A supplier of automation parts sells online to builders of small assembly machines. They need a compact air-driven gripper with two parallel fingers that picks up small parts, from outside or from inside, and always centres them. It works indoors, in clean and dry machines.

Each gripper travels alone in a small carton and is fitted by someone who has only the data sheet. It must arrive greased, with nothing loose, and fit the plates, jaws and switches that customers already own, because a misfit comes back.

The maker machines and assembles small precision parts. It has no steel foundry.

| Need | Target or limit |
|---|---|
| Volume | 30,000 a year |
| Stroke | 10 mm in all; finger gap at most 16.3 mm shut, at least 26.3 mm open |
| Grip at each fingertip, at 0.5 MPa | 42 N closing, 66 N opening |
| Work held | 0.3 kg |
| Load on each finger | 147 N pull along it; 2.65 N m roll about the line of travel |
| Air | filtered, 0.1 to 0.7 MPa |
| Rate | 150 cycles a minute |
| Size | 95 × 55 × 32 mm at most, fingers open |
| Mass | 260 g at most |
| Broad faces | two M5 through, 30 mm apart, 29 mm from the rear |
| Rear face | two M5 on a 32 × 18 mm diagonal, 21 mm recess, 4 mm pin hole 16.8 × 7.5 mm off centre on the other diagonal |
| One narrow face | two M5, 18.6 mm apart, 35 mm from the rear |
| Opposite narrow face | two M5 air ports |
| Fingers | 8 mm thick, 10 mm wide, 20 mm long; two M4, 5 and 14 mm from the tip |
| Switches | round, 4 mm, magnetic |

---

## What the grip asks of the cylinder

Two fingers at 66 N need 132 N of push at 0.5 MPa, before losses. Closing needs 84 N. One piston should drive both fingers, so that they stay centred, and it needs air on both sides because both directions grip.

A 20 mm bore gives 157 N out. With a 10 mm rod it gives 118 N back. The full area opens the fingers, which suits the larger target. At 0.7 MPa the push is 220 N, and that sizes the structure.

## Turning one push into two equal movements

| Choice | Option | Sized at the brief's limits | Result |
|---|---|---|---|
| Bore | 16 mm | 101 N / 2 = 50 N a finger, opening | misses 66 N |
| Bore | 20 mm | 157 N / 2 = 79 N, before losses | taken |
| Drive | 45° wedge | (157 − 7) / 2 / tan(45° + 5.7°) = 61 N opening, at friction 0.1 | misses 66 N |
| Drive | two bell cranks | friction acts at small radii and over short slides; about 52 N closing, 70 N opening | taken |
| Guide | plain slide, 18 mm base | each newton of grip adds 2 × 0.1 × 24.8 / 18 = 0.28 N of friction; 70 / 1.28 = 55 N opening | misses 66 N |
| Guide | ball rows | rolling loss of about 1 N | taken |

The 7 N is my allowance for seal drag.

Two like levers turn on shafts 26 mm apart. Their forks share a cross pin in the rod, and their ball knobs sit in pockets under the fingers. The pin is 13 mm to the side of each shaft and the knob arm is 13.2 mm, so finger and piston move almost equally. The piston travels 5.44 mm and each finger 5.4 mm, which is 0.2 mm past both rated ends.

The ratio is least favourable with the levers upright: 13.2 / 13 = 1.015 mm of finger per mm of piston. Grip is therefore lowest at mid-stroke, 58 N closing and 77 N opening without friction. Seal drag and a friction of 0.1 leave an estimated 52 and 70 N.

The worst bending in the lever is in a fork tine: 110 N at 1.5 mm from a section 1.6 mm square gives about 240 MPa, against some 1,200 MPa of yield in hardened 420. Fatigue at the fork's notched root is still to be worked out.

## Keeping a finger square, 20 mm out

The fingertip is 24.8 mm from the ball rows. The knob pushes within 0.4 mm of their height, so it adds almost no tilt of its own.

- Each finger runs on two rows of six 2.5 mm balls, 10.8 mm apart. A row is 15 mm long in an 18 mm base. That leaves 3.0 mm, and the balls roll 2.7 mm, so they need no return path.
- Opening at 0.7 MPa, the tip can push 108 N at mid-stroke: 108 × 24.8 = 2,680 N mm. With the rows closed up, the end ball takes 2,680 × 6.25 / 219 = 76 N, or 108 N along its 45° contact. It takes up to 8 per cent more toward the ends of travel.
- Raceway flanks of R1.3 hug the ball. I estimate 2,400 to 2,500 MPa of contact pressure, against 3,900 MPa allowed at 55 HRC. Rail and fingers must therefore be hardened. The raceways' life is to be tested.
- The 50 mm rail covers the fingers at full opening, with 0.4 mm to spare at each end.

## One section for bore, switches and bolts

The body is an extrusion, 42 × 27.6 mm. The die forms four switch grooves, which leave 1.5 mm to the bore, and a deep groove in each narrow face; these two together remove about 11 g.

A 10.5 mm slot across the front takes the levers. Behind it, 15 mm of body guides the rod. The rod has the closer fit, so it does most of the guiding.

The rear airway opens beside a boss on the piston, which keeps room for air when the piston is back. The front airway stays 0.3 mm ahead of the piston seal's groove. At 50 mm/s, air passes the 1.5 mm drillings at 314 × 50 / 1.77 = 8,900 mm/s, or 9 m/s.

## Getting seals in uncut

The cap's O-ring is 20.6 mm across, so it passes the 21 mm recess and the circlip groove before a rounded 20° cone squeezes it into the bore. The same cone leads in the piston seal. The rod's slotted end is 9.3 mm across and passes inside the rod seal's 9.5 mm lip. A smooth cone behind it then opens the lip.

## Pieces and how they are made

| Piece | Material | Process | What it asks of the shape |
|---|---|---|---|
| Body | aluminium 6063-T6 | extruded, sawn, machined, hard anodised | constant section; grooves from the die |
| Piston with rod | aluminium 6061-T6 | turned, slotted, hard anodised | running play that allows for the coating |
| Cap | aluminium 6061-T6 | turned, anodised | all features round |
| Bumper | TPU | injection moulded | plain ring |
| Levers, 2 | stainless 420 | metal injection moulded, hardened, ground | drafted hub; round fork root for the wheel |
| Lever shafts, 2 | stainless 420 | cropped from wire, hardened, ground | plain diameter, tapered ends |
| Rail | stainless 420 | metal injection moulded, hardened, ground | cores in thick walls; seating pads |
| Fingers, 2 | stainless 420 | metal injection moulded, tapped, hardened, ground | cored holes |
| Stop plates, 4 | stainless 304 | stamped | flat, 0.4 mm |

With no steel foundry, moulding is how rail, fingers and levers get their form at this volume without heavy milling.

Bought: three nitrile seals, a slit magnet ring, circlip, centre pin, two dowels, 24 balls and four M2.5 × 12 screws. There are no wires or hoses aboard. The user brings a 5/2 valve, a pressure switch, two throttles, tube and the machine's guard.

## Closing it up, and opening it again

1. Fold in the rod seal. Push in the dressed piston from the rear, then the cap and circlip.
2. Slide each lever in from its side, fork onto the pin, and press in its shaft.
3. Build the guide aside: finger with its inner plate into the rail, balls through the funnels, outer plate welded on. Ball size sets the play.
4. Press in the dowels, lower the guide over both knobs, and tighten the screws to 0.6 N m.

The guide comes off as one unit with four screws, and the circlip frees the cap. The shafts are pressed in flush and the balls are shut in by welded plates, so neither is a job for the user.

## Against the brief

| Target | Verdict |
|---|---|
| 30,000 a year | not shown yet: moulds, die and bar work suit it, but machine and assembly time for each gripper must be worked out |
| Gap 16.3 / 26.3 mm | 15.9 / 26.7 mm nominal; to be tested with play |
| Centring | both fingers follow one pin; play to be tested |
| 42 / 66 N | about 52 / 70 N at the weakest point; to be tested |
| 0.3 kg | met at 0.5 MPa: 2 × 42 × 0.2 = 17 N of hold at friction 0.2, against 2.9 N of weight; at 0.1 MPa the hold falls to about 2.5 N, which is less than the weight, so the data sheet gives the lowest lifting pressure by weight and acceleration, and calls for a pressure switch on the supply that bars the lift below it; the buyer has yet to be asked whether this limit will do, and if not, the bore must grow |
| 147 N pull | met: 147 / 12 = 12 N a ball; the post stands up to 3.65 mm off the rows' centre, which adds 147 × 3.65 × 6.25 / 219 = 15 N at an end ball, so 39 N along its contact, under the 108 N checked above |
| 2.65 N m roll | met: 2,650 / 10.8 / 6 / cos 45° = 58 N a ball, also under 108 N; 5,300 / 20.6 / 2 = 129 N a rail screw if both fingers are loaded, against 1,200 N of preload |
| 0.1 to 0.7 MPa | 24 N back at 0.1 MPa, against 7 N of drag; to be tested |
| 150 cycles a minute | a stroke takes 0.11 s of the 0.2 s allowed; to be tested |
| Size | met: 84.8 × 50 × 27.6 mm, also when open, of 95 × 55 × 32 mm |
| Mass | met: 235 g of 260 g |
| Mounting, ports, jaws | met: M5 at 30 mm, 32 × 18 mm and 18.6 mm; 21 mm recess; pin hole at 16.8 × 7.5 mm; M5 ports; M4 at 5 and 14 mm |
| Switches | 4.2 mm grooves take them; switching by the magnet to be tested |
| Greased, nothing loose | met: greased in assembly, and every piece is fastened or shut in; the carton is still to be designed |

I accept these weak spots:

- Closing is the weaker direction, because the rod takes a quarter of the piston's area.
- Lever slot and ball rows have no wipers, so this gripper is for clean machines only.
- The bumper is thin and serves only the open end; shut, the piston lands bare on the cap. There is no air cushion, so the user must fit throttles. Wear at both ends stays open until tested; if the cap suffers, it needs a bumper too.

With no spring, the grip goes when the air goes, and a falling part could hurt a hand. The data sheet therefore says: "If the air fails, the gripper drops its part. Fit a guard on the machine that keeps hands out from between the fingers and from under a held part. Fit a throttle at each port. Fit a pressure switch on the supply that bars the lift below the pressure in this table."

| Work, dry | Lifted at up to 5 m/s² | 10 m/s² | 20 m/s² |
|---|---|---|---|
| 0.1 kg | 0.15 MPa | 0.15 MPa | 0.2 MPa |
| 0.2 kg | 0.2 MPa | 0.3 MPa | 0.4 MPa |
| 0.3 kg | 0.3 MPa | 0.4 MPa | 0.55 MPa |

Each pressure gives twice the hold that weight and acceleration need together, at friction 0.2, and is rounded up. I count on the 42 N of the brief, not on my estimate of 52 N. For 0.3 kg at 10 m/s², the hold is 2 × 0.3 × 19.8 = 11.9 N, or 29.7 N a finger. At 0.5 MPa, 118 − 7 = 111 N of pull gives 42 N, so this takes (29.7 × 111 / 42 + 7) / 236 = 0.36 MPa. The 7 N of drag weighs most at low pressure, so the grip test must confirm the table before release.

design.py (build123d, millimetres) builds the pieces and their assembly, and ends with product, the parts list, where each made piece names the folder of its shop programs. Its other words: bodies: what moves as one, the first standing still; joins: how the copies of a body hold; joints: a tree, each at 0 in the pose drawn; flexible: thin and springy; stops: copies that meet at the end of a range; loops: pins that close a linkage; order: each copy with the way it comes from, and how far; show: about six seconds of the product at work; along: threaded on before the wire is fixed; yearly: how many are made in a year; spec: the ratings, loads, sizes and flows of such a product; drives: what moves each axis; tools: tool points with their payload.

FILE: design.py
"""Pneumatic parallel gripper: 20 mm bore, double acting, 10 mm stroke, fingers on a ball guide.

The gripper's own axes: Z along the bore from the rear face to the fingertips, X the fingers' travel (ports at +X), Y the thickness.
"""
import math

from build123d import *


# Threads: diameter, pitch, tap drill
M2_5, M4, M5 = (2.5, 0.45, 2.05), (4, 0.7, 3.3), (5, 0.8, 4.2)
LEAD_IN = 0.3  # chamfer at the mouths of holes
FLOOR_R = 0.6  # at the bottom of pockets in hardened pieces
TAP_LEAD, RUN_OUT = 2, 1.5  # pitches: the bottoming tap's lead beyond the full thread, and the plain hole under its tip
REAM_STOCK, REAM_RUN_OUT = 0.2, 0.5  # a reamed hole is drilled so much smaller, and so much deeper

# Body: an extruded section
BODY_L, BODY_W, BODY_T, BODY_R = 52.8, 42, 27.6, 1
SWITCH_D, SWITCH_MOUTH, SWITCH_X, SWITCH_Y = 4.2, 3.5, 7, 11.7  # grooves for round 4 mm magnetic switches
SIDE_MOUTH, SIDE_W, SIDE_LIP, SIDE_DEPTH = 5.6, 6.2, 4.3, 9  # the deep groove in each narrow face
DIE_R = 0.4
SLOT_W, SLOT_DEPTH, RELIEF_D = 10.5, 13, 13  # room for the levers and the rod's end

# Body: mounting faces and ports, all M5 x 0.8 to ISO 261
THROUGH_PITCH, THROUGH_Z = 30, 29
REAR_HOLES, REAR_THREAD = [(16, 9), (-16, -9)], 10
LOCATOR_AT, LOCATOR_D, LOCATOR_DEPTH = (-16.8, 7.5), 4, 4  # 4 H9, for an ISO 2338 pin
FLANK_PITCH, FLANK_Z, FLANK_THREAD = 18.6, 35, 8  # in the far narrow face
PORT_OPEN, PORT_SHUT = (-7.6, 9.8), (7.6, 23)  # Y, Z
PORT_THREAD, AIRWAY_D, AIRWAY_DEPTH = 5.5, 1.5, 16  # full thread, for M5 fittings with studs to 5 long

# Cylinder
BORE_D, ROD_D = 20, 10
RECESS_D, RECESS_DEPTH, MOUTH_ANGLE = 21, 3, 30  # 21 H9 centring recess
CLIP_T, CLIP_GROOVE_D, CLIP_GROOVE_W = 1, 22, 1.1  # DIN 472, 21 x 1
CLIP_LUG, CLIP_BACK, CLIP_HOLE, CLIP_GAP = 4.2, 2.4, 2, 5
CAP_T, CAP_PLAY, CAP_FLOAT = 4.7, 0.06, 0.1
SEAT_ANGLE, SEAT_R = 20, 1.5  # the cone that seats the cap, and its rounded edges: the ISO 3601-2 lead-in for O-ring and piston seal
CAP_LAND, CAP_LEAD_L, CAP_GROOVE_D, CAP_GROOVE_W = 0.8, 0.5, 17.6, 2  # the nose ahead of the O-ring, its lead-in, and the groove
ORING_BORE, ORING_CORD = 17, 1.5  # seals in the bore: 20.6 across on the cap, it passes the recess and the circlip's groove untouched
GLAND_Z, GLAND_D, GLAND_W = 27, 14, 3  # the rod seal's groove
ROD_SEAL_H, ROD_SEAL_LIP, ROD_SEAL_CUP = 2.8, 0.25, 1

# Piston, from its rear end forward
PISTON_PLAY, ROD_PLAY = 0.15, 0.09  # as machined; the hard anodising of both pieces takes up 0.05
BOSS_D, BOSS_H = 8, 1.3  # lands on the cap and leaves room for the air
KEY_SLOT_W, KEY_SLOT_DEPTH = 1.5, 1  # across the boss, in line with the fork: the fitting tool's blade clocks the piston by it
LAND, MAGNET_GROOVE_W, SEAL_GROOVE_W, GROOVE_D = 1, 2, 2.5, 14
MAGNET_D, MAGNET_BORE, MAGNET_W, MAGNET_SLIT = 19.4, 15, 1.8, 0.5  # slit, so that it opens over the piston
SEAL_W, SEAL_H = 2, 3.4  # the piston seal's free section
BUMPER_D, BUMPER_T, NECK_D = 15, 1.5, 9
ROD_SLOT_W, ROD_SLOT_DEPTH, ROD_NOSE = 4, 7.7, 3.2
ROD_LEAD, ROD_LEAD_L = 0.4, 1  # lead-ins at the rod's tip, and at both sides of its slot
ROD_END_D, ROD_END_L, ROD_CONE_L = 9.3, 8, 1.2  # the slotted end passes inside the seal's 9.5 lip, and an unbroken cone behind it opens the lip
PIN_D, PIN_L, PIN_PRESS = 3, 8, 0.02  # holes for m6 pins are reamed PIN_PRESS under
PIN_SLIP, PIN_STOP_D = 0.01, 2.4  # the pin slips through one prong and is pressed to a shoulder in the other

# Levers
SHAFT_X, SHAFT_Z, SHAFT_D, SHAFT_L = 13, 46.8, 4, 27.5
SHAFT_LEAD, SHAFT_LEAD_L = 0.3, 1.2  # the shaft's ends lead it through hub and cheeks without shaving them, and lie flush
SHAFT_PRESS, RUN_PLAY = 0.03, 0.03
HUB_D, HUB_L, HUB_LEAD, WEB_D, WEB_T = 6.8, 10.1, 0.5, 9, 3.6
FORK_W, FORK_REACH, FORK_ROOT, FORK_STEP, FORK_GAP, FORK_PLAY = 6, 15.2, 12.4, 6.5, 0.4, 0.04
FORK_TIP_R, FORK_LEAD, FORK_LEAD_L, MOULD_DRAFT = 0.8, 0.4, 1, 1
KNOB_ARM, KNOB_TOP, ARM_ROOT_D, ARM_NECK_D = 13.2, 1.5, 6, 3
KNOB_OUT = 2.5  # open, the knob stands so far outside its shaft, with the forks and the rod's tip clear of the rail

# Rail
RAIL_L, RAIL_W, RAIL_H, RAIL_CORNER_R, RAIL_EDGE_R = 50, 27.4, 9.5, 1.2, 0.8
RAIL_DRAFT = 0.3
CHANNEL_W, RAIL_FLOOR, CHANNEL_R = 11.6, 4.2, 0.5
BACK_RELIEF_W, BACK_RELIEF, BACK_RELIEF_RAMP = 13.4, 0.3, 0.7
WINDOW_L, WINDOW_W = 11, 6
RAIL_CORES, RAIL_CORE_L, RAIL_CORE_W, RAIL_CORE_DEPTH = [(0, 8.6), (0, -8.6)], 20.5, 2, 6  # keep the walls thin enough to mould
SCREW_X, SCREW_Y = 18, 10.3
SCREW_L, RAIL_THREAD = 12, 6.5  # the screws, and their full threads in the body
SCREW_HEAD_D, SCREW_HEAD_H, SCREW_KEY, SCREW_KEY_DEPTH = 4.5, 2.5, 2, 1.4  # ISO 4762 M2.5
SCREW_CLEAR, CBORE_D, CBORE_DEPTH = 2.9, 5, 2.7  # for ISO 4762 M2.5; leaves 1.0 behind the grease groove and 1.5 behind the balls' track
DOWELS, DOWEL_D, DOWEL_L = [(12.5, -SCREW_Y), (-12.5, SCREW_Y)], 2.5, 5
DOWEL_HOLE, DOWEL_SEAT, DOWEL_PLAY = 2.7, 3.2, 0.1  # pressed so deep into the body; depth and play of the rail's holes
DOWEL_FLOAT = 0.3  # the rail's second hole is a slot that points at the first, so much longer each way

# Fingers and their ball guide
GAP_SHUT, FINGER_STROKE = 16.3, 5  # as rated
OVERTRAVEL = 0.2  # each finger runs so far past both rated ends, and so reaches them with play and tolerances
POST_T, FINGER_W, POST_L, POST_ROOT_R, FINGER_EDGE_R, FINGER_SIDE_R = 8, 10, 20, 0.8, 0.6, 0.4
BASE_IN, BASE_OUT, BASE_H, BASE_LIFT = 11.15, 6.85, 7.2, 0.6  # the base's ends from the post's middle; its height; its gap to the rail's floor
JAW_HOLE_TIP, JAW_HOLE_PITCH = 5, 9  # M4 x 0.7 for the user's jaws
POCKET_D, POCKET_DEPTH = 4.5, 5
FINGER_CORE_X, FINGER_CORE_D = -7.7, 3  # keeps the base thin enough to mould
BALL_D, BALLS_IN_ROW, RACE_PLAY = 2.5, 6, 0.003  # the play is set by the choice of graded balls
RACE_H = 7.2  # the balls' centres above the rail's back
RACE_R, RACE_ROOT_R, RACE_DEPTH = 1.3, 0.5, 1.4  # a raceway's flanks (0.52 of the ball), its grease groove, and that groove's floor from the ball's centre
FUNNEL_D, FUNNEL_ANGLE = 3.3, 30  # leads the balls into the raceways' ends
# Shut, each inner plate stands 0.4 from the middle; play and tolerances take 0.34 at worst, so the piston always lands on the cap first.
PLATE_T, PLATE_INSET, PLATE_DROP, PLATE_R = 0.4, 0.2, 0.4, 0.4  # the plate stands back from the base's edges, and further from its top
PLATE_EAR, PLATE_EAR_W, PLATE_FOOT = 6.05, 1, 3.8
WELD_D, WELDS = 1, [(0, 2.3), (-2.1, -0.7), (2.1, -0.7)]  # plug welds in the soft core, from the middle between the ball rows

# What follows from these
FINGER_TRAVEL = FINGER_STROKE + 2 * OVERTRAVEL
KNOB_IN = FINGER_TRAVEL - KNOB_OUT
SWING_IN, SWING_OUT = math.degrees(math.asin(KNOB_IN / KNOB_ARM)), math.degrees(math.asin(KNOB_OUT / KNOB_ARM))  # from upright
PIN_Z = SHAFT_Z - SHAFT_X * math.tan(math.radians(SWING_IN))
PISTON_STROKE = SHAFT_Z + SHAFT_X * math.tan(math.radians(SWING_OUT)) - PIN_Z
KNOB_X, KNOB_Z = SHAFT_X - KNOB_IN, SHAFT_Z + KNOB_ARM * math.cos(math.radians(SWING_IN))
KNOB_D = POCKET_D - RUN_PLAY
CAP_Z = RECESS_DEPTH + CLIP_T
PISTON_Z = CAP_Z + CAP_T
SEAT_SLOPE = math.tan(math.radians(SEAT_ANGLE))
SEAT_L = (RECESS_D - BORE_D) / 2 / SEAT_SLOPE
CAP_GROOVE_AT = CAP_T - CAP_LAND - CAP_GROOVE_W
CAP_RIM_L = CAP_GROOVE_AT - SEAT_L
SEAT_Z = CAP_Z + CAP_RIM_L + CAP_FLOAT
MAGNET_AT = BOSS_H + LAND  # these five from the piston's rear end
SEAL_AT = MAGNET_AT + MAGNET_GROOVE_W + LAND
HEAD_END = SEAL_AT + SEAL_GROOVE_W + LAND
PIN_AT = PIN_Z - PISTON_Z
PISTON_L = PIN_AT + ROD_NOSE
PIN_DEPTH = (ROD_END_D + PIN_L) / 2
BORE_END = PISTON_Z + HEAD_END + BUMPER_T + PISTON_STROKE
FINGER_X, FINGER_Z, FINGER_H = (GAP_SHUT + POST_T) / 2 - OVERTRAVEL, BODY_L + RAIL_FLOOR + BASE_LIFT, BASE_H + POST_L
POCKET_X = KNOB_X - FINGER_X
JAW_HOLES = [FINGER_H - JAW_HOLE_TIP, FINGER_H - JAW_HOLE_TIP - JAW_HOLE_PITCH]
RACE_Y, RACE_Z = (CHANNEL_W + FINGER_W) / 4, BODY_L + RACE_H
FINGER_RACE_H = RACE_Z - FINGER_Z
RACE_SHIFT = (RACE_R - BALL_D / 2 - RACE_PLAY) * math.sqrt(0.5)  # a flank's centre from the ball's, both ways
# A row closes up in its first stroke; it then has 3 mm to spare, and rolling takes 2.7. Its balls are drawn evenly spread and travel with their finger
BALL_PITCH = (BASE_IN + BASE_OUT) / BALLS_IN_ROW
BALLS = [(FINGER_X - BASE_IN + (k + 0.5) * BALL_PITCH, side * RACE_Y, RACE_Z) for k in range(BALLS_IN_ROW) for side in (1, -1)]
SCREWS = [(i * SCREW_X, j * SCREW_Y) for i, j in ((1, 1), (-1, 1), (-1, -1), (1, -1))]
LENGTH = FINGER_Z + FINGER_H

ON_BASE = (Align.CENTER, Align.CENTER, Align.MIN)
STANDING = (Align.CENTER, Align.MIN)
CORNER = (Align.MIN, Align.MIN)


def plain_hole(d, depth, lead_in=LEAD_IN):
    """A hole with a chamfered mouth at each current location."""
    CounterSinkHole(d / 2, d / 2 + lead_in, depth, counter_sink_angle=90)


def reamed_hole(d, depth):
    """A blind reamed hole, with the drill's hole running on under it."""
    plain_hole(d, depth)
    Hole(round(d - REAM_STOCK, 1) / 2, depth + REAM_RUN_OUT)


def tapped_hole(thread, depth):
    """A blind thread, full to depth: it and the tap's lead are at the major diameter, and the tap drill's hole runs on under them."""
    d, pitch, core = thread
    plain_hole(d, depth + TAP_LEAD * pitch)
    Hole(core / 2, depth + (TAP_LEAD + RUN_OUT) * pitch)


def facing(normal, points):
    """Places for holes in a face that looks along normal."""
    return [Plane(point, z_dir=normal) for point in points]


def body_section():
    """The extrusion, with four switch grooves and two side grooves."""
    with BuildSketch() as section:
        RectangleRounded(BODY_W, BODY_T, BODY_R)
        with GridLocations(2 * SWITCH_X, 2 * SWITCH_Y, 2, 2):
            Circle(SWITCH_D / 2, mode=Mode.SUBTRACT)
        with GridLocations(2 * SWITCH_X, BODY_T, 2, 2):
            Rectangle(SWITCH_MOUTH, SWITCH_D, mode=Mode.SUBTRACT)
        with GridLocations(BODY_W, 0, 2, 1):
            Rectangle(SIDE_LIP + SIDE_DEPTH, SIDE_MOUTH, mode=Mode.SUBTRACT)
        with GridLocations(BODY_W - SIDE_LIP - SIDE_DEPTH, 0, 2, 1):
            RectangleRounded(SIDE_DEPTH - SIDE_LIP, SIDE_W, 2 * DIE_R, mode=Mode.SUBTRACT)
        switch_lips = [v for v in section.vertices() if math.isclose(abs(v.Y), BODY_T / 2) and abs(v.X) < SWITCH_X + SWITCH_D]
        side_lips = [v for v in section.vertices() if math.isclose(abs(v.X), BODY_W / 2) and abs(v.Y) < SIDE_W]
        fillet(switch_lips + side_lips, DIE_R)
    return section.sketch


def make_body():
    with BuildPart() as body:
        extrude(body_section(), amount=BODY_L)
        with BuildSketch(Plane.XZ) as bore:  # recess, cap seat, bore and rod guide
            Polygon((0, 0), (RECESS_D / 2 + LEAD_IN, 0), (RECESS_D / 2, LEAD_IN / math.tan(math.radians(MOUTH_ANGLE))), (RECESS_D / 2, SEAT_Z),
                    (BORE_D / 2, SEAT_Z + SEAT_L), (BORE_D / 2, BORE_END), (ROD_D / 2 + LEAD_IN, BORE_END), (ROD_D / 2, BORE_END + LEAD_IN),
                    (ROD_D / 2, BODY_L), (0, BODY_L), align=None)
            fillet(bore.vertices().filter_by_position(Axis.Y, CAP_Z, PISTON_Z), SEAT_R)
            with Locations((0, RECESS_DEPTH)):
                Rectangle(CLIP_GROOVE_D / 2, CLIP_GROOVE_W, align=CORNER)
            with Locations((0, GLAND_Z)):
                Rectangle(GLAND_D / 2, GLAND_W, align=CORNER)
        revolve(axis=Axis.Z, mode=Mode.SUBTRACT)
        with BuildSketch(Plane.XY.offset(BODY_L)):  # lever slot, with a lead-in for the hubs at each side
            mouth, cheek = BODY_W / 2, SLOT_W / 2
            Polygon((0, 0), (mouth + LEAD_IN, 0), (mouth + LEAD_IN, cheek + 2 * LEAD_IN), (mouth - LEAD_IN, cheek), (0, cheek), align=None)
            mirror(about=Plane.YZ)
            mirror(about=Plane.XZ)
            Circle(RELIEF_D / 2)
        extrude(amount=-SLOT_DEPTH, mode=Mode.SUBTRACT)
        with Locations(*[(x, y, BODY_L) for x, y in SCREWS]):
            tapped_hole(M2_5, RAIL_THREAD)
        with Locations(*[(x, y, BODY_L) for x, y in DOWELS]):
            reamed_hole(DOWEL_D - PIN_PRESS, DOWEL_HOLE)
        for side in (1, -1):  # both broad faces
            with Locations(*facing((0, side, 0), [(i * THROUGH_PITCH / 2, side * BODY_T / 2, THROUGH_Z) for i in (1, -1)])):
                plain_hole(M5[0], BODY_T / 2)
            with Locations(*facing((0, side, 0), [(i * SHAFT_X, side * BODY_T / 2, SHAFT_Z) for i in (1, -1)])):
                plain_hole(SHAFT_D - SHAFT_PRESS, BODY_T / 2)
        with Locations(*facing((0, 1, 0), [(i * SHAFT_X, -SLOT_W / 2, SHAFT_Z) for i in (1, -1)])):  # where the shafts enter the second cheek
            hole = (SHAFT_D - SHAFT_PRESS) / 2
            Cone(hole - LEAD_IN, hole + 3 * LEAD_IN, 4 * LEAD_IN, mode=Mode.SUBTRACT)
        with Locations(*facing((0, 0, -1), REAR_HOLES)):
            tapped_hole(M5, REAR_THREAD)
        with Locations(*facing((0, 0, -1), [LOCATOR_AT])):
            reamed_hole(LOCATOR_D, LOCATOR_DEPTH)
        with Locations(*facing((-1, 0, 0), [(-BODY_W / 2, j * FLANK_PITCH / 2, FLANK_Z) for j in (1, -1)])):
            tapped_hole(M5, FLANK_THREAD)
        with Locations(*facing((1, 0, 0), [(BODY_W / 2, *port) for port in (PORT_OPEN, PORT_SHUT)])):
            tapped_hole(M5, PORT_THREAD)
            Hole(AIRWAY_D / 2, AIRWAY_DEPTH)
    return body.part


def rod_slot_flank():
    """One flank of the rod's slot, seen from the tip: it flares toward both sides, where the levers come in."""
    flank = ROD_SLOT_W / 2
    edge = math.sqrt((ROD_END_D / 2)**2 - (flank + ROD_LEAD)**2)
    half = [(edge - ROD_LEAD_L, flank), (edge + 2 * ROD_LEAD_L, flank + 3 * ROD_LEAD)]
    return [(-x, y) for x, y in reversed(half)] + half


def make_piston():
    head, rod, end = (BORE_D - PISTON_PLAY) / 2, (ROD_D - ROD_PLAY) / 2, ROD_END_D / 2
    with BuildPart() as piston:
        with BuildSketch(Plane.XZ):
            Polygon((0, 0), (BOSS_D / 2, 0), (BOSS_D / 2, BOSS_H), (head - LEAD_IN, BOSS_H), (head, BOSS_H + LEAD_IN), (head, HEAD_END - LEAD_IN),
                    (head - LEAD_IN, HEAD_END), (rod, HEAD_END), (rod, PISTON_L - ROD_END_L - ROD_CONE_L), (end, PISTON_L - ROD_END_L),
                    (end, PISTON_L - ROD_LEAD_L), (end - ROD_LEAD, PISTON_L), (0, PISTON_L), align=None)
            for floor_d, at, width in ((MAGNET_BORE, MAGNET_AT, MAGNET_GROOVE_W), (GROOVE_D, SEAL_AT, SEAL_GROOVE_W), (NECK_D, HEAD_END, BUMPER_T)):
                with Locations((floor_d / 2, at)):
                    Rectangle(head, width, align=CORNER, mode=Mode.SUBTRACT)
        revolve(axis=Axis.Z)
        with BuildSketch(Plane.XY.offset(PISTON_L - ROD_SLOT_DEPTH)):  # takes both levers' forks
            Polygon(*[(-side * x, side * y) for side in (1, -1) for x, y in rod_slot_flank()], align=None)
        extrude(amount=ROD_SLOT_DEPTH, mode=Mode.SUBTRACT)
        Box(BORE_D, KEY_SLOT_W, KEY_SLOT_DEPTH, align=ON_BASE, mode=Mode.SUBTRACT)
        with Locations(*facing((0, 1, 0), [(0, end, PIN_AT)])):  # for the centre pin
            plain_hole(PIN_D + PIN_SLIP, end)
            Hole((PIN_D - PIN_PRESS) / 2, PIN_DEPTH)
            Hole(PIN_STOP_D / 2)
    return piston.part


def cap_flank():
    """The cap's outside before its groove, as radius and height: the rim that centres it, the seating cone, the nose and its lead-in."""
    rim, nose = (RECESS_D - CAP_PLAY) / 2, (BORE_D - PISTON_PLAY) / 2
    return [(rim, 0), (rim, CAP_RIM_L), (nose, CAP_RIM_L + (rim - nose) / SEAT_SLOPE), (nose, CAP_T - CAP_LEAD_L), (nose - CAP_LEAD_L * SEAT_SLOPE, CAP_T)]


def make_cap():
    with BuildPart() as cap:
        with BuildSketch(Plane.XZ):
            Polygon((0, 0), *cap_flank(), (0, CAP_T), align=None)
            with Locations((CAP_GROOVE_D / 2, CAP_GROOVE_AT)):
                Rectangle(RECESS_D / 2, CAP_GROOVE_W, align=CORNER, mode=Mode.SUBTRACT)
        revolve(axis=Axis.Z)
    return cap.part


def make_bumper():
    with BuildPart() as bumper:
        with BuildSketch():
            Circle(BUMPER_D / 2)
            Circle(NECK_D / 2, mode=Mode.SUBTRACT)
        extrude(amount=BUMPER_T)
    return bumper.part


def make_lever(stock=0):
    """A bell crank about Y: the knob stands along +Z, the fork lies along -X. stock is left in the bore and fork and on the knob, for grinding."""
    knob = KNOB_D / 2 + stock
    neck_z = KNOB_ARM - math.sqrt(KNOB_D**2 - ARM_NECK_D**2) / 2
    with BuildPart() as lever:
        with BuildSketch(Plane.XZ) as web:
            Rectangle(FORK_REACH, FORK_W, align=(Align.MAX, Align.CENTER))
            fillet(web.vertices().group_by(Axis.X)[0], FORK_TIP_R)
            Circle(WEB_D / 2)
            fillet([v for v in web.vertices() if -WEB_D / 2 < v.X < 0], FORK_W / 2)
            with Locations((-FORK_ROOT, 0)):  # the fork, with a round root for the wheel to run out in
                Circle((PIN_D + FORK_PLAY) / 2, mode=Mode.SUBTRACT)
                Rectangle(FORK_REACH, PIN_D + FORK_PLAY - 2 * stock, align=(Align.MAX, Align.CENTER), mode=Mode.SUBTRACT)
            chamfer(web.vertices().group_by(Axis.X)[0].sort_by(Axis.Y)[1:3], LEAD_IN + stock)
        extrude(amount=WEB_T / 2, both=True)
        with Locations((-FORK_STEP, FORK_GAP / 2, 0)):  # thinned to half, so that two like levers overlap
            Box(FORK_REACH, WEB_T, WEB_D, align=(Align.MAX, Align.MAX, Align.CENTER), mode=Mode.SUBTRACT)
        with BuildSketch():  # both faces of the tip lead in, past the rod's prong and the other fork
            for face, inward in ((FORK_GAP / 2, 1), (WEB_T / 2, -1)):
                with Locations((-FORK_REACH, face)):
                    Polygon(*[(FORK_LEAD_L, 0), (-FORK_LEAD_L, 2 * inward * FORK_LEAD), (-FORK_LEAD_L, -inward * FORK_LEAD)][::inward], align=None)
        extrude(amount=FORK_W, both=True, mode=Mode.SUBTRACT)
        with BuildSketch(Plane.YZ):  # tapered arm and ball knob
            with Locations((0, KNOB_ARM)):
                Circle(knob)
            Rectangle(ARM_ROOT_D, KNOB_ARM + KNOB_TOP, align=CORNER, mode=Mode.INTERSECT)
            Polygon((0, 0), (ARM_ROOT_D / 2, 0), (ARM_NECK_D / 2, neck_z), (0, KNOB_ARM), align=None)
        revolve(axis=Axis.Z)
        with BuildSketch() as hub:  # drafted both ways from the parting
            rim = HUB_D / 2 - HUB_L / 2 * math.tan(math.radians(MOULD_DRAFT))
            Polygon((0, -HUB_L / 2), (rim, -HUB_L / 2), (HUB_D / 2, 0), (rim, HUB_L / 2), (0, HUB_L / 2), align=None)
            chamfer(hub.vertices().group_by(Axis.X)[1], LEAD_IN)
        revolve(axis=Axis.Y)
        with Locations(*[Plane((0, side * HUB_L / 2, 0), z_dir=(0, side, 0)) for side in (1, -1)]):
            plain_hole(SHAFT_D + RUN_PLAY - 2 * stock, HUB_L / 2, HUB_LEAD + stock)
    return lever.part


def make_lever_shaft():
    with BuildPart() as shaft:
        with BuildSketch(Plane.XZ):
            Polygon((0, 0), (SHAFT_D / 2 - SHAFT_LEAD, 0), (SHAFT_D / 2, SHAFT_LEAD_L), (SHAFT_D / 2, SHAFT_L - SHAFT_LEAD_L),
                    (SHAFT_D / 2 - SHAFT_LEAD, SHAFT_L), (0, SHAFT_L), align=None)
        revolve(axis=Axis.Z)
    return shaft.part


def raceways(height, outward, stock=0, ease=0):
    """The section of two raceways, with their roots outside the ball rows (outward = 1) or between them (-1)."""
    # Two arcs cradle each ball at 45 degrees: the full grip puts 2,400 MPa under the end ball, where a race bears 3,900 at 55 HRC and 3,400 at 48.
    with BuildSketch() as pair:
        for rise, mode in ((1, Mode.ADD), (-1, Mode.INTERSECT)):
            with Locations((RACE_Y - outward * RACE_SHIFT, height + rise * RACE_SHIFT)):
                Circle(RACE_R - stock, mode=mode)
        with Locations((RACE_Y + outward * (RACE_DEPTH - RACE_ROOT_R), height)):
            Circle(RACE_ROOT_R + ease)
        mirror(about=Plane.YZ)
    return pair.sketch


def funnels(x):
    """A cone round each ball row, which narrows into the end face at x."""
    throat = BALL_D / 4
    with BuildPart() as pair:
        with Locations(*facing((-x, 0, 0), [(x, side * RACE_Y, 0) for side in (1, -1)])):
            Cone(FUNNEL_D / 2, throat, (FUNNEL_D / 2 - throat) / math.tan(math.radians(FUNNEL_ANGLE)), align=ON_BASE)
    return pair.part


def rail_channel(ease=0, stock=0):
    """The channel along X, with its raceways and chamfered mouth. ease widens it, and stock is left on the raceways."""
    half, floor, lip = CHANNEL_W / 2 + ease, RAIL_FLOOR - ease, RAIL_H - LEAD_IN
    with BuildSketch(Plane.YZ) as channel:
        Polygon((-half, floor), (half, floor), (half, lip), (half + 2 * LEAD_IN, RAIL_H + LEAD_IN), (-half - 2 * LEAD_IN, RAIL_H + LEAD_IN), (-half, lip), align=None)
        fillet(channel.vertices().group_by(Axis.Y)[0], CHANNEL_R)
        add(raceways(RACE_H, 1, stock, ease))
    return channel.sketch


def rail_block(stock=0):
    """The rail before its channel. stock is left on the seating pads."""
    with BuildPart() as block:
        with BuildSketch(Plane((0, 0, RAIL_H), x_dir=(1, 0, 0), z_dir=(0, 0, -1))):
            RectangleRounded(RAIL_L, RAIL_W, RAIL_CORNER_R)
        extrude(amount=RAIL_H, taper=RAIL_DRAFT)
        fillet(block.edges().filter_by(Plane.XY), RAIL_EDGE_R)
        if stock:
            extrude(block.faces().sort_by(Axis.Z)[0], amount=stock)
        with BuildSketch(Plane.YZ):  # a relief with ramped sides leaves two seating pads
            Trapezoid(BACK_RELIEF_W + 2 * BACK_RELIEF_RAMP, 2 * BACK_RELIEF, math.degrees(math.atan2(BACK_RELIEF, BACK_RELIEF_RAMP)))
        extrude(amount=RAIL_L, both=True, mode=Mode.SUBTRACT)
        with BuildSketch():  # windows for the levers
            with GridLocations(2 * SHAFT_X, 0, 2, 1):
                SlotOverall(WINDOW_L, WINDOW_W)
        extrude(amount=RAIL_H, mode=Mode.SUBTRACT)
        with BuildSketch(Plane.XY.offset(-stock)):  # cores, which the body covers
            with Locations(*RAIL_CORES):
                SlotOverall(RAIL_CORE_L, RAIL_CORE_W)
        extrude(amount=RAIL_CORE_DEPTH + stock, taper=MOULD_DRAFT, mode=Mode.SUBTRACT)
        fillet(block.edges(Select.LAST).group_by(Axis.Z)[-1], FLOOR_R)
        with Locations(*[(x, y, RAIL_H) for x, y in SCREWS]):
            CounterBoreHole(SCREW_CLEAR / 2, CBORE_D / 2, CBORE_DEPTH)
        with BuildSketch(Plane.XY.offset(-stock)):  # a round hole locates the rail, and a slot clocks it
            (x0, y0), (x1, y1) = DOWELS
            with Locations((x0, y0)):
                Circle((DOWEL_D + DOWEL_PLAY) / 2)
            with Locations((x1, y1)):
                SlotCenterToCenter(2 * DOWEL_FLOAT, DOWEL_D + DOWEL_PLAY, rotation=math.degrees(math.atan2(y1 - y0, x1 - x0)))
        extrude(amount=DOWEL_SEAT + stock, mode=Mode.SUBTRACT)
        mouths, *_, floors = block.edges(Select.LAST).group_by(Axis.Z)
        fillet(floors, FLOOR_R)
        chamfer(mouths, LEAD_IN + stock)
    return block.part


def make_rail():
    with BuildPart() as rail:
        add(rail_block())
        extrude(rail_channel(), amount=RAIL_L, both=True, mode=Mode.SUBTRACT)
        add([Pos(Z=RACE_H) * funnels(end * RAIL_L / 2) for end in (1, -1)], mode=Mode.SUBTRACT)
    return rail.part


def finger_outline(stock=0):
    """The finger from the side: base and post. stock is left on the base's inner end."""
    with BuildSketch(Plane.XZ) as outline:
        with Locations((-BASE_IN - stock, 0)):
            Rectangle(BASE_IN + BASE_OUT + stock, BASE_H, align=CORNER)
        Rectangle(POST_T, FINGER_H, align=STANDING)
        fillet(outline.vertices().group_by(Axis.Y)[1].sort_by(Axis.X)[1:3], POST_ROOT_R)
        shoulders = [v for v in outline.vertices().group_by(Axis.Y)[1] if abs(v.X) > POST_T / 2 + 2 * POST_ROOT_R]
        fillet(shoulders + list(outline.vertices().group_by(Axis.Y)[-1]), FINGER_EDGE_R)
    return outline.sketch


def make_finger():
    with BuildPart() as finger:
        extrude(finger_outline(), amount=FINGER_W / 2, both=True)
        fillet(finger.edges().filter_by(Plane.XZ), FINGER_SIDE_R)
        with BuildSketch(Plane.YZ):
            add(raceways(FINGER_RACE_H, -1))
        extrude(amount=BASE_IN + BASE_OUT, both=True, mode=Mode.SUBTRACT)
        add(Pos(Z=FINGER_RACE_H) * funnels(BASE_OUT), mode=Mode.SUBTRACT)
        with Locations(*facing((0, 0, -1), [(POCKET_X, 0)])):  # takes the lever's knob
            plain_hole(POCKET_D, POCKET_DEPTH)
        with Locations(*facing((0, 0, -1), [(FINGER_CORE_X, 0)])):
            plain_hole(FINGER_CORE_D, POCKET_DEPTH)
        fillet(finger.edges().filter_by(GeomType.CIRCLE).filter_by_position(Axis.Z, POCKET_DEPTH - 0.01, POCKET_DEPTH + 0.01), FLOOR_R)
        for side in (1, -1):
            with Locations(*facing((side, 0, 0), [(side * POST_T / 2, 0, z) for z in JAW_HOLES])):
                plain_hole(M4[0], POST_T / 2)
    return finger.part


def plate_corners():
    """The stop plate's outline about the middle between the ball rows; its ears reach into the rail's raceways."""
    side, top, foot = FINGER_W / 2 - PLATE_INSET, BASE_H - FINGER_RACE_H - PLATE_DROP, PLATE_INSET - FINGER_RACE_H
    half = [(PLATE_FOOT, foot), (PLATE_EAR, -PLATE_EAR_W / 2), (PLATE_EAR, PLATE_EAR_W / 2), (side, PLATE_EAR_W / 2 + PLATE_EAR - side), (side, top)]
    return half + [(-x, y) for x, y in reversed(half)]


def make_stop_plate():
    with BuildPart() as plate:
        with BuildSketch() as blank:
            Polygon(*plate_corners(), align=None)
            fillet(blank.vertices(), PLATE_R)
            with Locations(*WELDS):
                Circle(WELD_D / 2, mode=Mode.SUBTRACT)
        extrude(amount=PLATE_T)
    return plate.part


# Bought parts. Seals are drawn at their free size, so they stand into what they press on.
def make_piston_seal():
    with BuildPart() as seal:
        with BuildSketch(Plane.XZ):
            with Locations(((GROOVE_D + SEAL_H) / 2, 0)):
                SlotOverall(SEAL_H, SEAL_W)
        revolve(axis=Axis.Z)
    return seal.part


def make_rod_seal():
    """A U-cup: heel on z = 0, lips toward -Z and the pressure."""
    inner, outer, h = ROD_D / 2, GLAND_D / 2, ROD_SEAL_H
    middle = (inner + outer) / 2
    with BuildPart() as seal:
        with BuildSketch(Plane.XZ):
            Polygon((inner, 0), (inner, -0.4 * h), (inner - ROD_SEAL_LIP, -0.85 * h), (inner, -h), (middle - ROD_SEAL_CUP / 2, -h), (middle, -0.5 * h),
                    (middle + ROD_SEAL_CUP / 2, -h), (outer, -h), (outer + ROD_SEAL_LIP, -0.85 * h), (outer, -0.4 * h), (outer, 0), align=None)
        revolve(axis=Axis.Z)
    return seal.part


def make_cap_o_ring():
    with BuildPart() as ring:
        Torus((ORING_BORE + ORING_CORD) / 2, ORING_CORD / 2)
    return ring.part


def make_magnet_ring():
    with BuildPart() as ring:
        Cylinder(MAGNET_D / 2, MAGNET_W, align=ON_BASE)
        Hole(MAGNET_BORE / 2)
        Box(MAGNET_D, MAGNET_SLIT, MAGNET_W, align=(Align.MIN, Align.CENTER, Align.MIN), mode=Mode.SUBTRACT)
    return ring.part


def make_circlip():
    outer = CLIP_GROOVE_D / 2
    reach, across = outer - CLIP_LUG + CLIP_HOLE, CLIP_GAP / 2 + CLIP_HOLE  # a plier hole from the middle of the ring, and of the gap
    turn = math.asin(across / reach)
    with BuildPart() as ring:
        with BuildSketch() as flat:
            Circle(outer + CLIP_BACK)
            with Locations((0, -0.2 * CLIP_BACK)):
                Circle(outer - 0.8 * CLIP_BACK, mode=Mode.SUBTRACT)  # off centre: the ring thins toward its lugs
            with Locations(Rot(Z=math.degrees(turn)) * Pos(-CLIP_GAP / 4, -outer)):
                Rectangle(2 * CLIP_HOLE + CLIP_GAP / 2, 2 * CLIP_LUG)
            mirror(about=Plane.YZ)
            Circle(outer, mode=Mode.INTERSECT)
            Rectangle(CLIP_GAP, 2 * outer, align=(Align.CENTER, Align.MAX), mode=Mode.SUBTRACT)
            fillet(flat.vertices(), 0.2 * CLIP_BACK)
            with Locations(*[(side * across, -reach * math.cos(turn)) for side in (-1, 1)]):
                Circle(CLIP_HOLE / 2, mode=Mode.SUBTRACT)
        extrude(amount=CLIP_T)
    return ring.part


def make_pin(d, length):
    with BuildPart() as pin:
        Cylinder(d / 2, length, align=ON_BASE)
        chamfer(pin.edges().filter_by(GeomType.CIRCLE), d / 10)
    return pin.part


def make_ball():
    with BuildPart() as ball:
        Sphere(BALL_D / 2)
    return ball.part


def make_rail_screw():
    with BuildPart() as screw:
        Cylinder(SCREW_HEAD_D / 2, SCREW_HEAD_H, align=ON_BASE)
        with Locations((0, 0, -SCREW_L)):
            Cylinder(M2_5[0] / 2, SCREW_L, align=ON_BASE)
        rims = screw.edges().filter_by(GeomType.CIRCLE).sort_by(Axis.Z)
        chamfer([rims[0], rims[-1]], LEAD_IN)
        with BuildSketch(Plane.XY.offset(SCREW_HEAD_H)):
            RegularPolygon(SCREW_KEY / 2, 6, major_radius=False)
        extrude(amount=-SCREW_KEY_DEPTH, mode=Mode.SUBTRACT)
    return screw.part


LYING = Plane((0, 0, BODY_T / 2), x_dir=(0, -1, 0), z_dir=(-1, 0, 0))
HOME = LYING.location
HALVES = [HOME, HOME * Rot(Z=180)]  # the port side's lever and finger, and the far side's


def at(x, y, z):
    """A point of the gripper, in the product's frame."""
    return list(LYING.from_local_coords((x, y, z)))


def way(x, y, z):
    """A direction of the gripper, in the product's frame."""
    return list(LYING.x_dir * x + LYING.y_dir * y + LYING.z_dir * z)

if __name__ == "__main__":
    lever, shaft, finger, plate = make_lever(), make_lever_shaft(), make_finger(), make_stop_plate()
    ball, screw, dowel = make_ball(), make_rail_screw(), make_pin(DOWEL_D, DOWEL_L)
    piston_place = HOME * Pos(Z=PISTON_Z)
    plate_places = [Pos(FINGER_X + x, 0, RACE_Z) * Plane.YZ.location for x in (-BASE_IN - PLATE_T, BASE_OUT)]
    assembly = Compound(children=[
        HOME * make_body(),  # Body-1
        HOME * Pos(Z=GLAND_Z + GLAND_W) * make_rod_seal(),  # Rod seal-1
        piston_place * make_piston(),  # Piston-1
        piston_place * Pos(Z=MAGNET_AT + (MAGNET_GROOVE_W - MAGNET_W) / 2) * make_magnet_ring(),  # Magnet ring-1
        piston_place * Pos(Z=SEAL_AT + SEAL_GROOVE_W / 2) * make_piston_seal(),  # Piston seal-1
        piston_place * Pos(Z=HEAD_END) * make_bumper(),  # Bumper-1
        piston_place * Pos(0, PIN_L / 2, PIN_AT) * Rot(X=90) * make_pin(PIN_D, PIN_L),  # Centre pin-1
        HOME * Pos(Z=CAP_Z) * make_cap(),  # Cap-1
        HOME * Pos(Z=CAP_Z + CAP_GROOVE_AT + CAP_GROOVE_W / 2) * make_cap_o_ring(),  # Cap O-ring-1
        HOME * Pos(Z=RECESS_DEPTH) * Rot(Z=90) * make_circlip(),  # Circlip-1
        *[half * Pos(SHAFT_X, 0, SHAFT_Z) * Rot(Y=-SWING_IN) * lever for half in HALVES],  # Lever
        *[half * Pos(SHAFT_X, SHAFT_L / 2, SHAFT_Z) * Rot(X=90) * shaft for half in HALVES],  # Lever shaft
        *[HOME * Pos(x, y, BODY_L - DOWEL_HOLE) * dowel for x, y in DOWELS],  # Dowel
        HOME * Pos(Z=BODY_L) * make_rail(),  # Rail-1
        *[half * Pos(FINGER_X, 0, FINGER_Z) * finger for half in HALVES],  # Finger
        *[half * place * plate for half in HALVES for place in plate_places],  # Stop plate
        *[half * Pos(*centre) * ball for half in HALVES for centre in BALLS],  # Ball
        *[HOME * Pos(x, y, BODY_L + RAIL_H - CBORE_DEPTH) * screw for x, y in SCREWS],  # Rail screw
    ])

FORWARD, BACK, UP = way(0, 0, 1), way(0, 0, -1), way(0, 1, 0)
SIDES = {1: 1, 2: -1}  # each half's number, and the sign of its X
RATED_MPA, MOST_MPA = 0.5, 0.7
GRIP_CLOSING, GRIP_OPENING = 42, 66  # newtons at each finger, at the rated pressure
PUSH_AREA, PULL_AREA = math.pi / 4 * BORE_D**2, math.pi / 4 * (BORE_D**2 - ROD_D**2)


def balls_of(n):
    return [f"Ball-{(n - 1) * len(BALLS) + k + 1}" for k in range(len(BALLS))]


def along_fork(side):
    """From the centre pin toward that side's lever shaft."""
    return way(side * math.cos(math.radians(SWING_IN)), 0, math.sin(math.radians(SWING_IN)))


def finger_steps(n, side):
    """The finger, with its inner plate, slides into the rail and onto the nest's peg, which lines up the greased raceways.
    A twin tube feeds graded balls into the two closed tunnels through their funnels, and the outer plate is welded on behind them."""
    return [
        {"group": f"finger {n}", "steps": [
            {"put": [f"Finger-{n}"]},
            {"put": [f"Stop plate-{2 * n - 1}"], "from": way(-side, 0, 0), "travel": 10},
        ]},
        {"put": [f"@finger {n}"], "from": way(side, 0, 0), "travel": 30},
        *[{"put": balls_of(n)[2 * k:2 * k + 2], "from": way(side, 0, 0), "travel": 25} for k in range(BALLS_IN_ROW)],
        {"put": [f"Stop plate-{2 * n}"], "from": way(side, 0, 0), "travel": 10},
    ]


product = {
    "name": "Pneumatic parallel gripper, 20 mm bore",
    "yearly": 30000,
    "pieces": {
        "Body": {"folder": "body", "material": "aluminium 6063-T6", "finish": "anodised aluminium"},
        "Piston": {"folder": "piston", "material": "aluminium 6061-T6", "finish": "anodised aluminium"},
        "Cap": {"folder": "cap", "material": "aluminium 6061-T6", "finish": "anodised aluminium"},
        "Bumper": {"folder": "bumper", "material": "TPU", "finish": "#d9b36c plastic"},
        "Lever": {"folder": "lever", "material": "stainless steel 420", "finish": "#4c4c4e steel"},
        "Lever shaft": {"folder": "lever_shaft", "material": "stainless steel 420", "finish": "blackened steel"},
        "Rail": {"folder": "rail", "material": "stainless steel 420", "finish": "#6c6c70 steel"},
        "Finger": {"folder": "finger", "material": "stainless steel 420", "finish": "#88888a steel"},
        "Stop plate": {"folder": "stop_plate", "material": "stainless steel 304", "finish": "#8c8882 steel"},
        "Piston seal": {"bought": "pneumatic piston seal 20 x 14 x 2, double acting, NBR, 10 bar", "material": "rubber NBR", "finish": "black rubber", "grams": 0.4},
        "Rod seal": {"bought": "pneumatic rod seal 10 x 14 x 2.8, NBR u-cup, 10 bar", "material": "rubber NBR", "finish": "black rubber", "grams": 0.25},
        "Cap O-ring": {"bought": "ORING 17x1.5", "material": "rubber NBR"},
        "Magnet ring": {"bought": "slit rubber-bonded magnet ring for a 20 mm piston, 19.4 x 15 x 1.8, poled along its axis", "material": "rubber NBR", "finish": "#4a3f38 rubber", "grams": 0.9},  # ferrite powder bound in NBR
        "Circlip": {"bought": "bore circlip DIN 472 21 x 1, groove 22 x 1.1", "material": "spring steel", "finish": "nickel", "grams": 0.95, "flexible": True},
        "Centre pin": {"bought": "hardened dowel pin 3 m6 x 8, steel, ISO 8734", "material": "hardened steel, 60 HRC", "finish": "ground steel", "grams": 0.44},
        "Dowel": {"bought": "ISO2338 2.5x5"},
        "Ball": {"bought": "BALL 2.5"},
        "Rail screw": {"bought": "ISO4762 M2.5x12", "finish": "#66625e steel"},
    },
    "bodies": {
        "body": ["Body-1"],
        "piston": ["Piston-1", "Magnet ring-1", "Piston seal-1", "Bumper-1", "Centre pin-1"],
        **{f"lever {n}": [f"Lever-{n}"] for n in SIDES},
        **{f"finger {n}": [f"Finger-{n}", f"Stop plate-{2 * n - 1}", f"Stop plate-{2 * n}", *balls_of(n)] for n in SIDES},
    },
    "joins": [
        ["Centre pin-1", "Piston-1", "press"],
        *[[f"Lever shaft-{n}", "Body-1", "press"] for n in SIDES],
        *[[f"Dowel-{n}", "Body-1", "press"] for n in SIDES],
        *[[f"Stop plate-{2 * n - k}", f"Finger-{n}", "weld"] for n in SIDES for k in (1, 0)],  # three laser plug welds a plate, without filler, so that they sink below its face
    ],
    "joints": [
        {"name": "piston", "type": "slide", "on": "body", "moves": "piston", "at": at(0, 0, GLAND_Z), "axis": FORWARD, "range": [0, PISTON_STROKE]},
        *[{"name": f"lever {n}", "type": "hinge", "on": "body", "moves": f"lever {n}", "at": at(side * SHAFT_X, 0, SHAFT_Z), "axis": way(0, side, 0), "range": [0, SWING_IN + SWING_OUT]} for n, side in SIDES.items()],
        *[{"name": f"finger {n}", "type": "slide", "on": "body", "moves": f"finger {n}", "at": at(side * KNOB_X, 0, RACE_Z), "axis": way(side, 0, 0), "range": [0, FINGER_TRAVEL]} for n, side in SIDES.items()],
    ],
    "loops": [
        *[{"type": "slot", "between": [f"lever {n}", "piston"], "at": at(0, 0, PIN_Z), "axis": UP, "along": along_fork(side)} for n, side in SIDES.items()],
        *[{"type": "slot", "between": [f"finger {n}", f"lever {n}"], "at": at(side * KNOB_X, 0, KNOB_Z), "axis": UP, "along": FORWARD} for n, side in SIDES.items()],  # a ball knob in a round pocket
    ],
    "stops": [
        {"joint": "piston", "at": 0, "between": ["Piston-1", "Cap-1"]},
        {"joint": "piston", "at": PISTON_STROKE, "between": ["Bumper-1", "Body-1"]},
    ],
    # Supply: filtered air, 0.1 to 0.7 MPa, from the machine's 5/2 valve at the two M5 ports. The gripper has no wires or boards.
    # The drive is rated by its closing stroke; it opens with a third more. With no spring or brake, it lets go when the air fails.
    "drives": [{"joint": "piston", "by": ["Body-1", "Piston-1"], "rated": round(RATED_MPA * PULL_AREA), "peak": round(MOST_MPA * PULL_AREA), "speed": 50}],
    "tools": [{"on": "Finger-1", "at": at(0, 0, LENGTH), "payload_kg": 0.3}],  # held between both fingers
    # One NBR-safe lithium grease, NLGI 2, goes on the seals, bore, rod and raceways, and on the centre pin, forks, hubs, knobs and pockets.
    # With its friction of 0.1 and 7 N of seal drag, each finger grips with 52 N closing and 70 N opening or more, over the whole stroke.
    "order": [
        {"put": ["Body-1"]},
        {"put": ["Rod seal-1"], "from": BACK, "travel": 35},  # folded to enter its groove
        {"group": "piston", "steps": [
            {"put": ["Piston-1"]},
            {"put": ["Magnet ring-1"], "from": BACK, "travel": 10},  # opened at its slit
            {"put": ["Piston seal-1"], "from": FORWARD, "travel": 40},
            {"put": ["Bumper-1"], "from": FORWARD, "travel": 35},
            {"put": ["Centre pin-1"], "from": UP, "travel": 15},  # only the lower prong is tight, and it lies in the anvil's cradle; retaining compound in the upper
        ]},
        {"put": ["@piston"], "from": BACK, "travel": 55},  # on a mandrel that centres in the recess, with a blade in the boss's slot
        {"group": "cap", "steps": [{"put": ["Cap-1"]}, {"put": ["Cap O-ring-1"], "from": FORWARD, "travel": 10}]},
        {"put": ["@cap"], "from": BACK, "travel": 15},  # ring greased; the rim centres in the recess before the ring meets the cone
        {"put": ["Circlip-1"], "from": BACK, "travel": 10},
        *[{"put": [f"Lever-{n}"], "from": along_fork(side), "travel": 30} for n, side in SIDES.items()],  # greased; one arm holds each by its knob while the other starts its shaft
        {"put": ["Lever shaft-1", "Lever shaft-2"], "from": UP, "travel": 32},  # until the flat ram lands on the body
        {"put": ["Dowel-1", "Dowel-2"], "from": FORWARD, "travel": 12},
        {"group": "guide", "steps": [
            {"put": ["Rail-1"]},
            *[step for n, side in SIDES.items() for step in finger_steps(n, side)],
        ]},
        {"put": ["@guide"], "from": FORWARD, "travel": 15},  # pockets greased; one arm holds the rail and the other both posts, so that no finger slides before its knob is in
        {"put": [f"Rail screw-{k + 1}" for k in range(len(SCREWS))], "from": FORWARD, "travel": 40},  # crosswise to 0.6 N m, with removable thread locker
    ],
    "show": [{"move": {"piston": share * PISTON_STROKE}, "seconds": seconds} for share, seconds in ((1, 1.2), (0.4, 0.8), (0.4, 0.8), (1, 0.8), (0, 1), (1, 0.7), (0, 0.7))],
    "spec": {
        "size": [LENGTH, RAIL_L, BODY_T],
        "grams": 235,
        "mates": [["Body-1", "M5"], ["Body-1", "holes 30"], ["Finger-1", "M4"], ["Finger-2", "M4"]],
        "work": [{"drive": "piston", "by": "fluid", "out": f"finger {n}", "travel": FINGER_STROKE, "newtons": newtons, "rated": round(RATED_MPA * area / 2)}
                 for n in SIDES for newtons, area in ((GRIP_CLOSING, PULL_AREA), (GRIP_OPENING, PUSH_AREA))],
        # On each finger, 20 mm out: the permitted pull, the opening grip at the highest pressure, and the permitted roll moment of 2.65 N m.
        "loads": [{"in": "Body-1", "bar": 10 * MOST_MPA},
                  *[{"on": f"Finger-{n}", "newtons": round(newtons), "way": toward, "at": at(side * FINGER_X, 0, LENGTH)} for n, side in SIDES.items()
                    for newtons, toward in ((147, FORWARD), (GRIP_OPENING * MOST_MPA / RATED_MPA, way(-side, 0, 0)), (2650 / (LENGTH - RACE_Z), UP))]],
        "flows": [{"of": "air", "bar": 10 * MOST_MPA, "in": at(BODY_W / 2 - 1, y, z), "out": at(-(BUMPER_D + BORE_D) / 4, 0, z), "bore": 1} for y, z in (PORT_OPEN, PORT_SHUT)],
    },
}
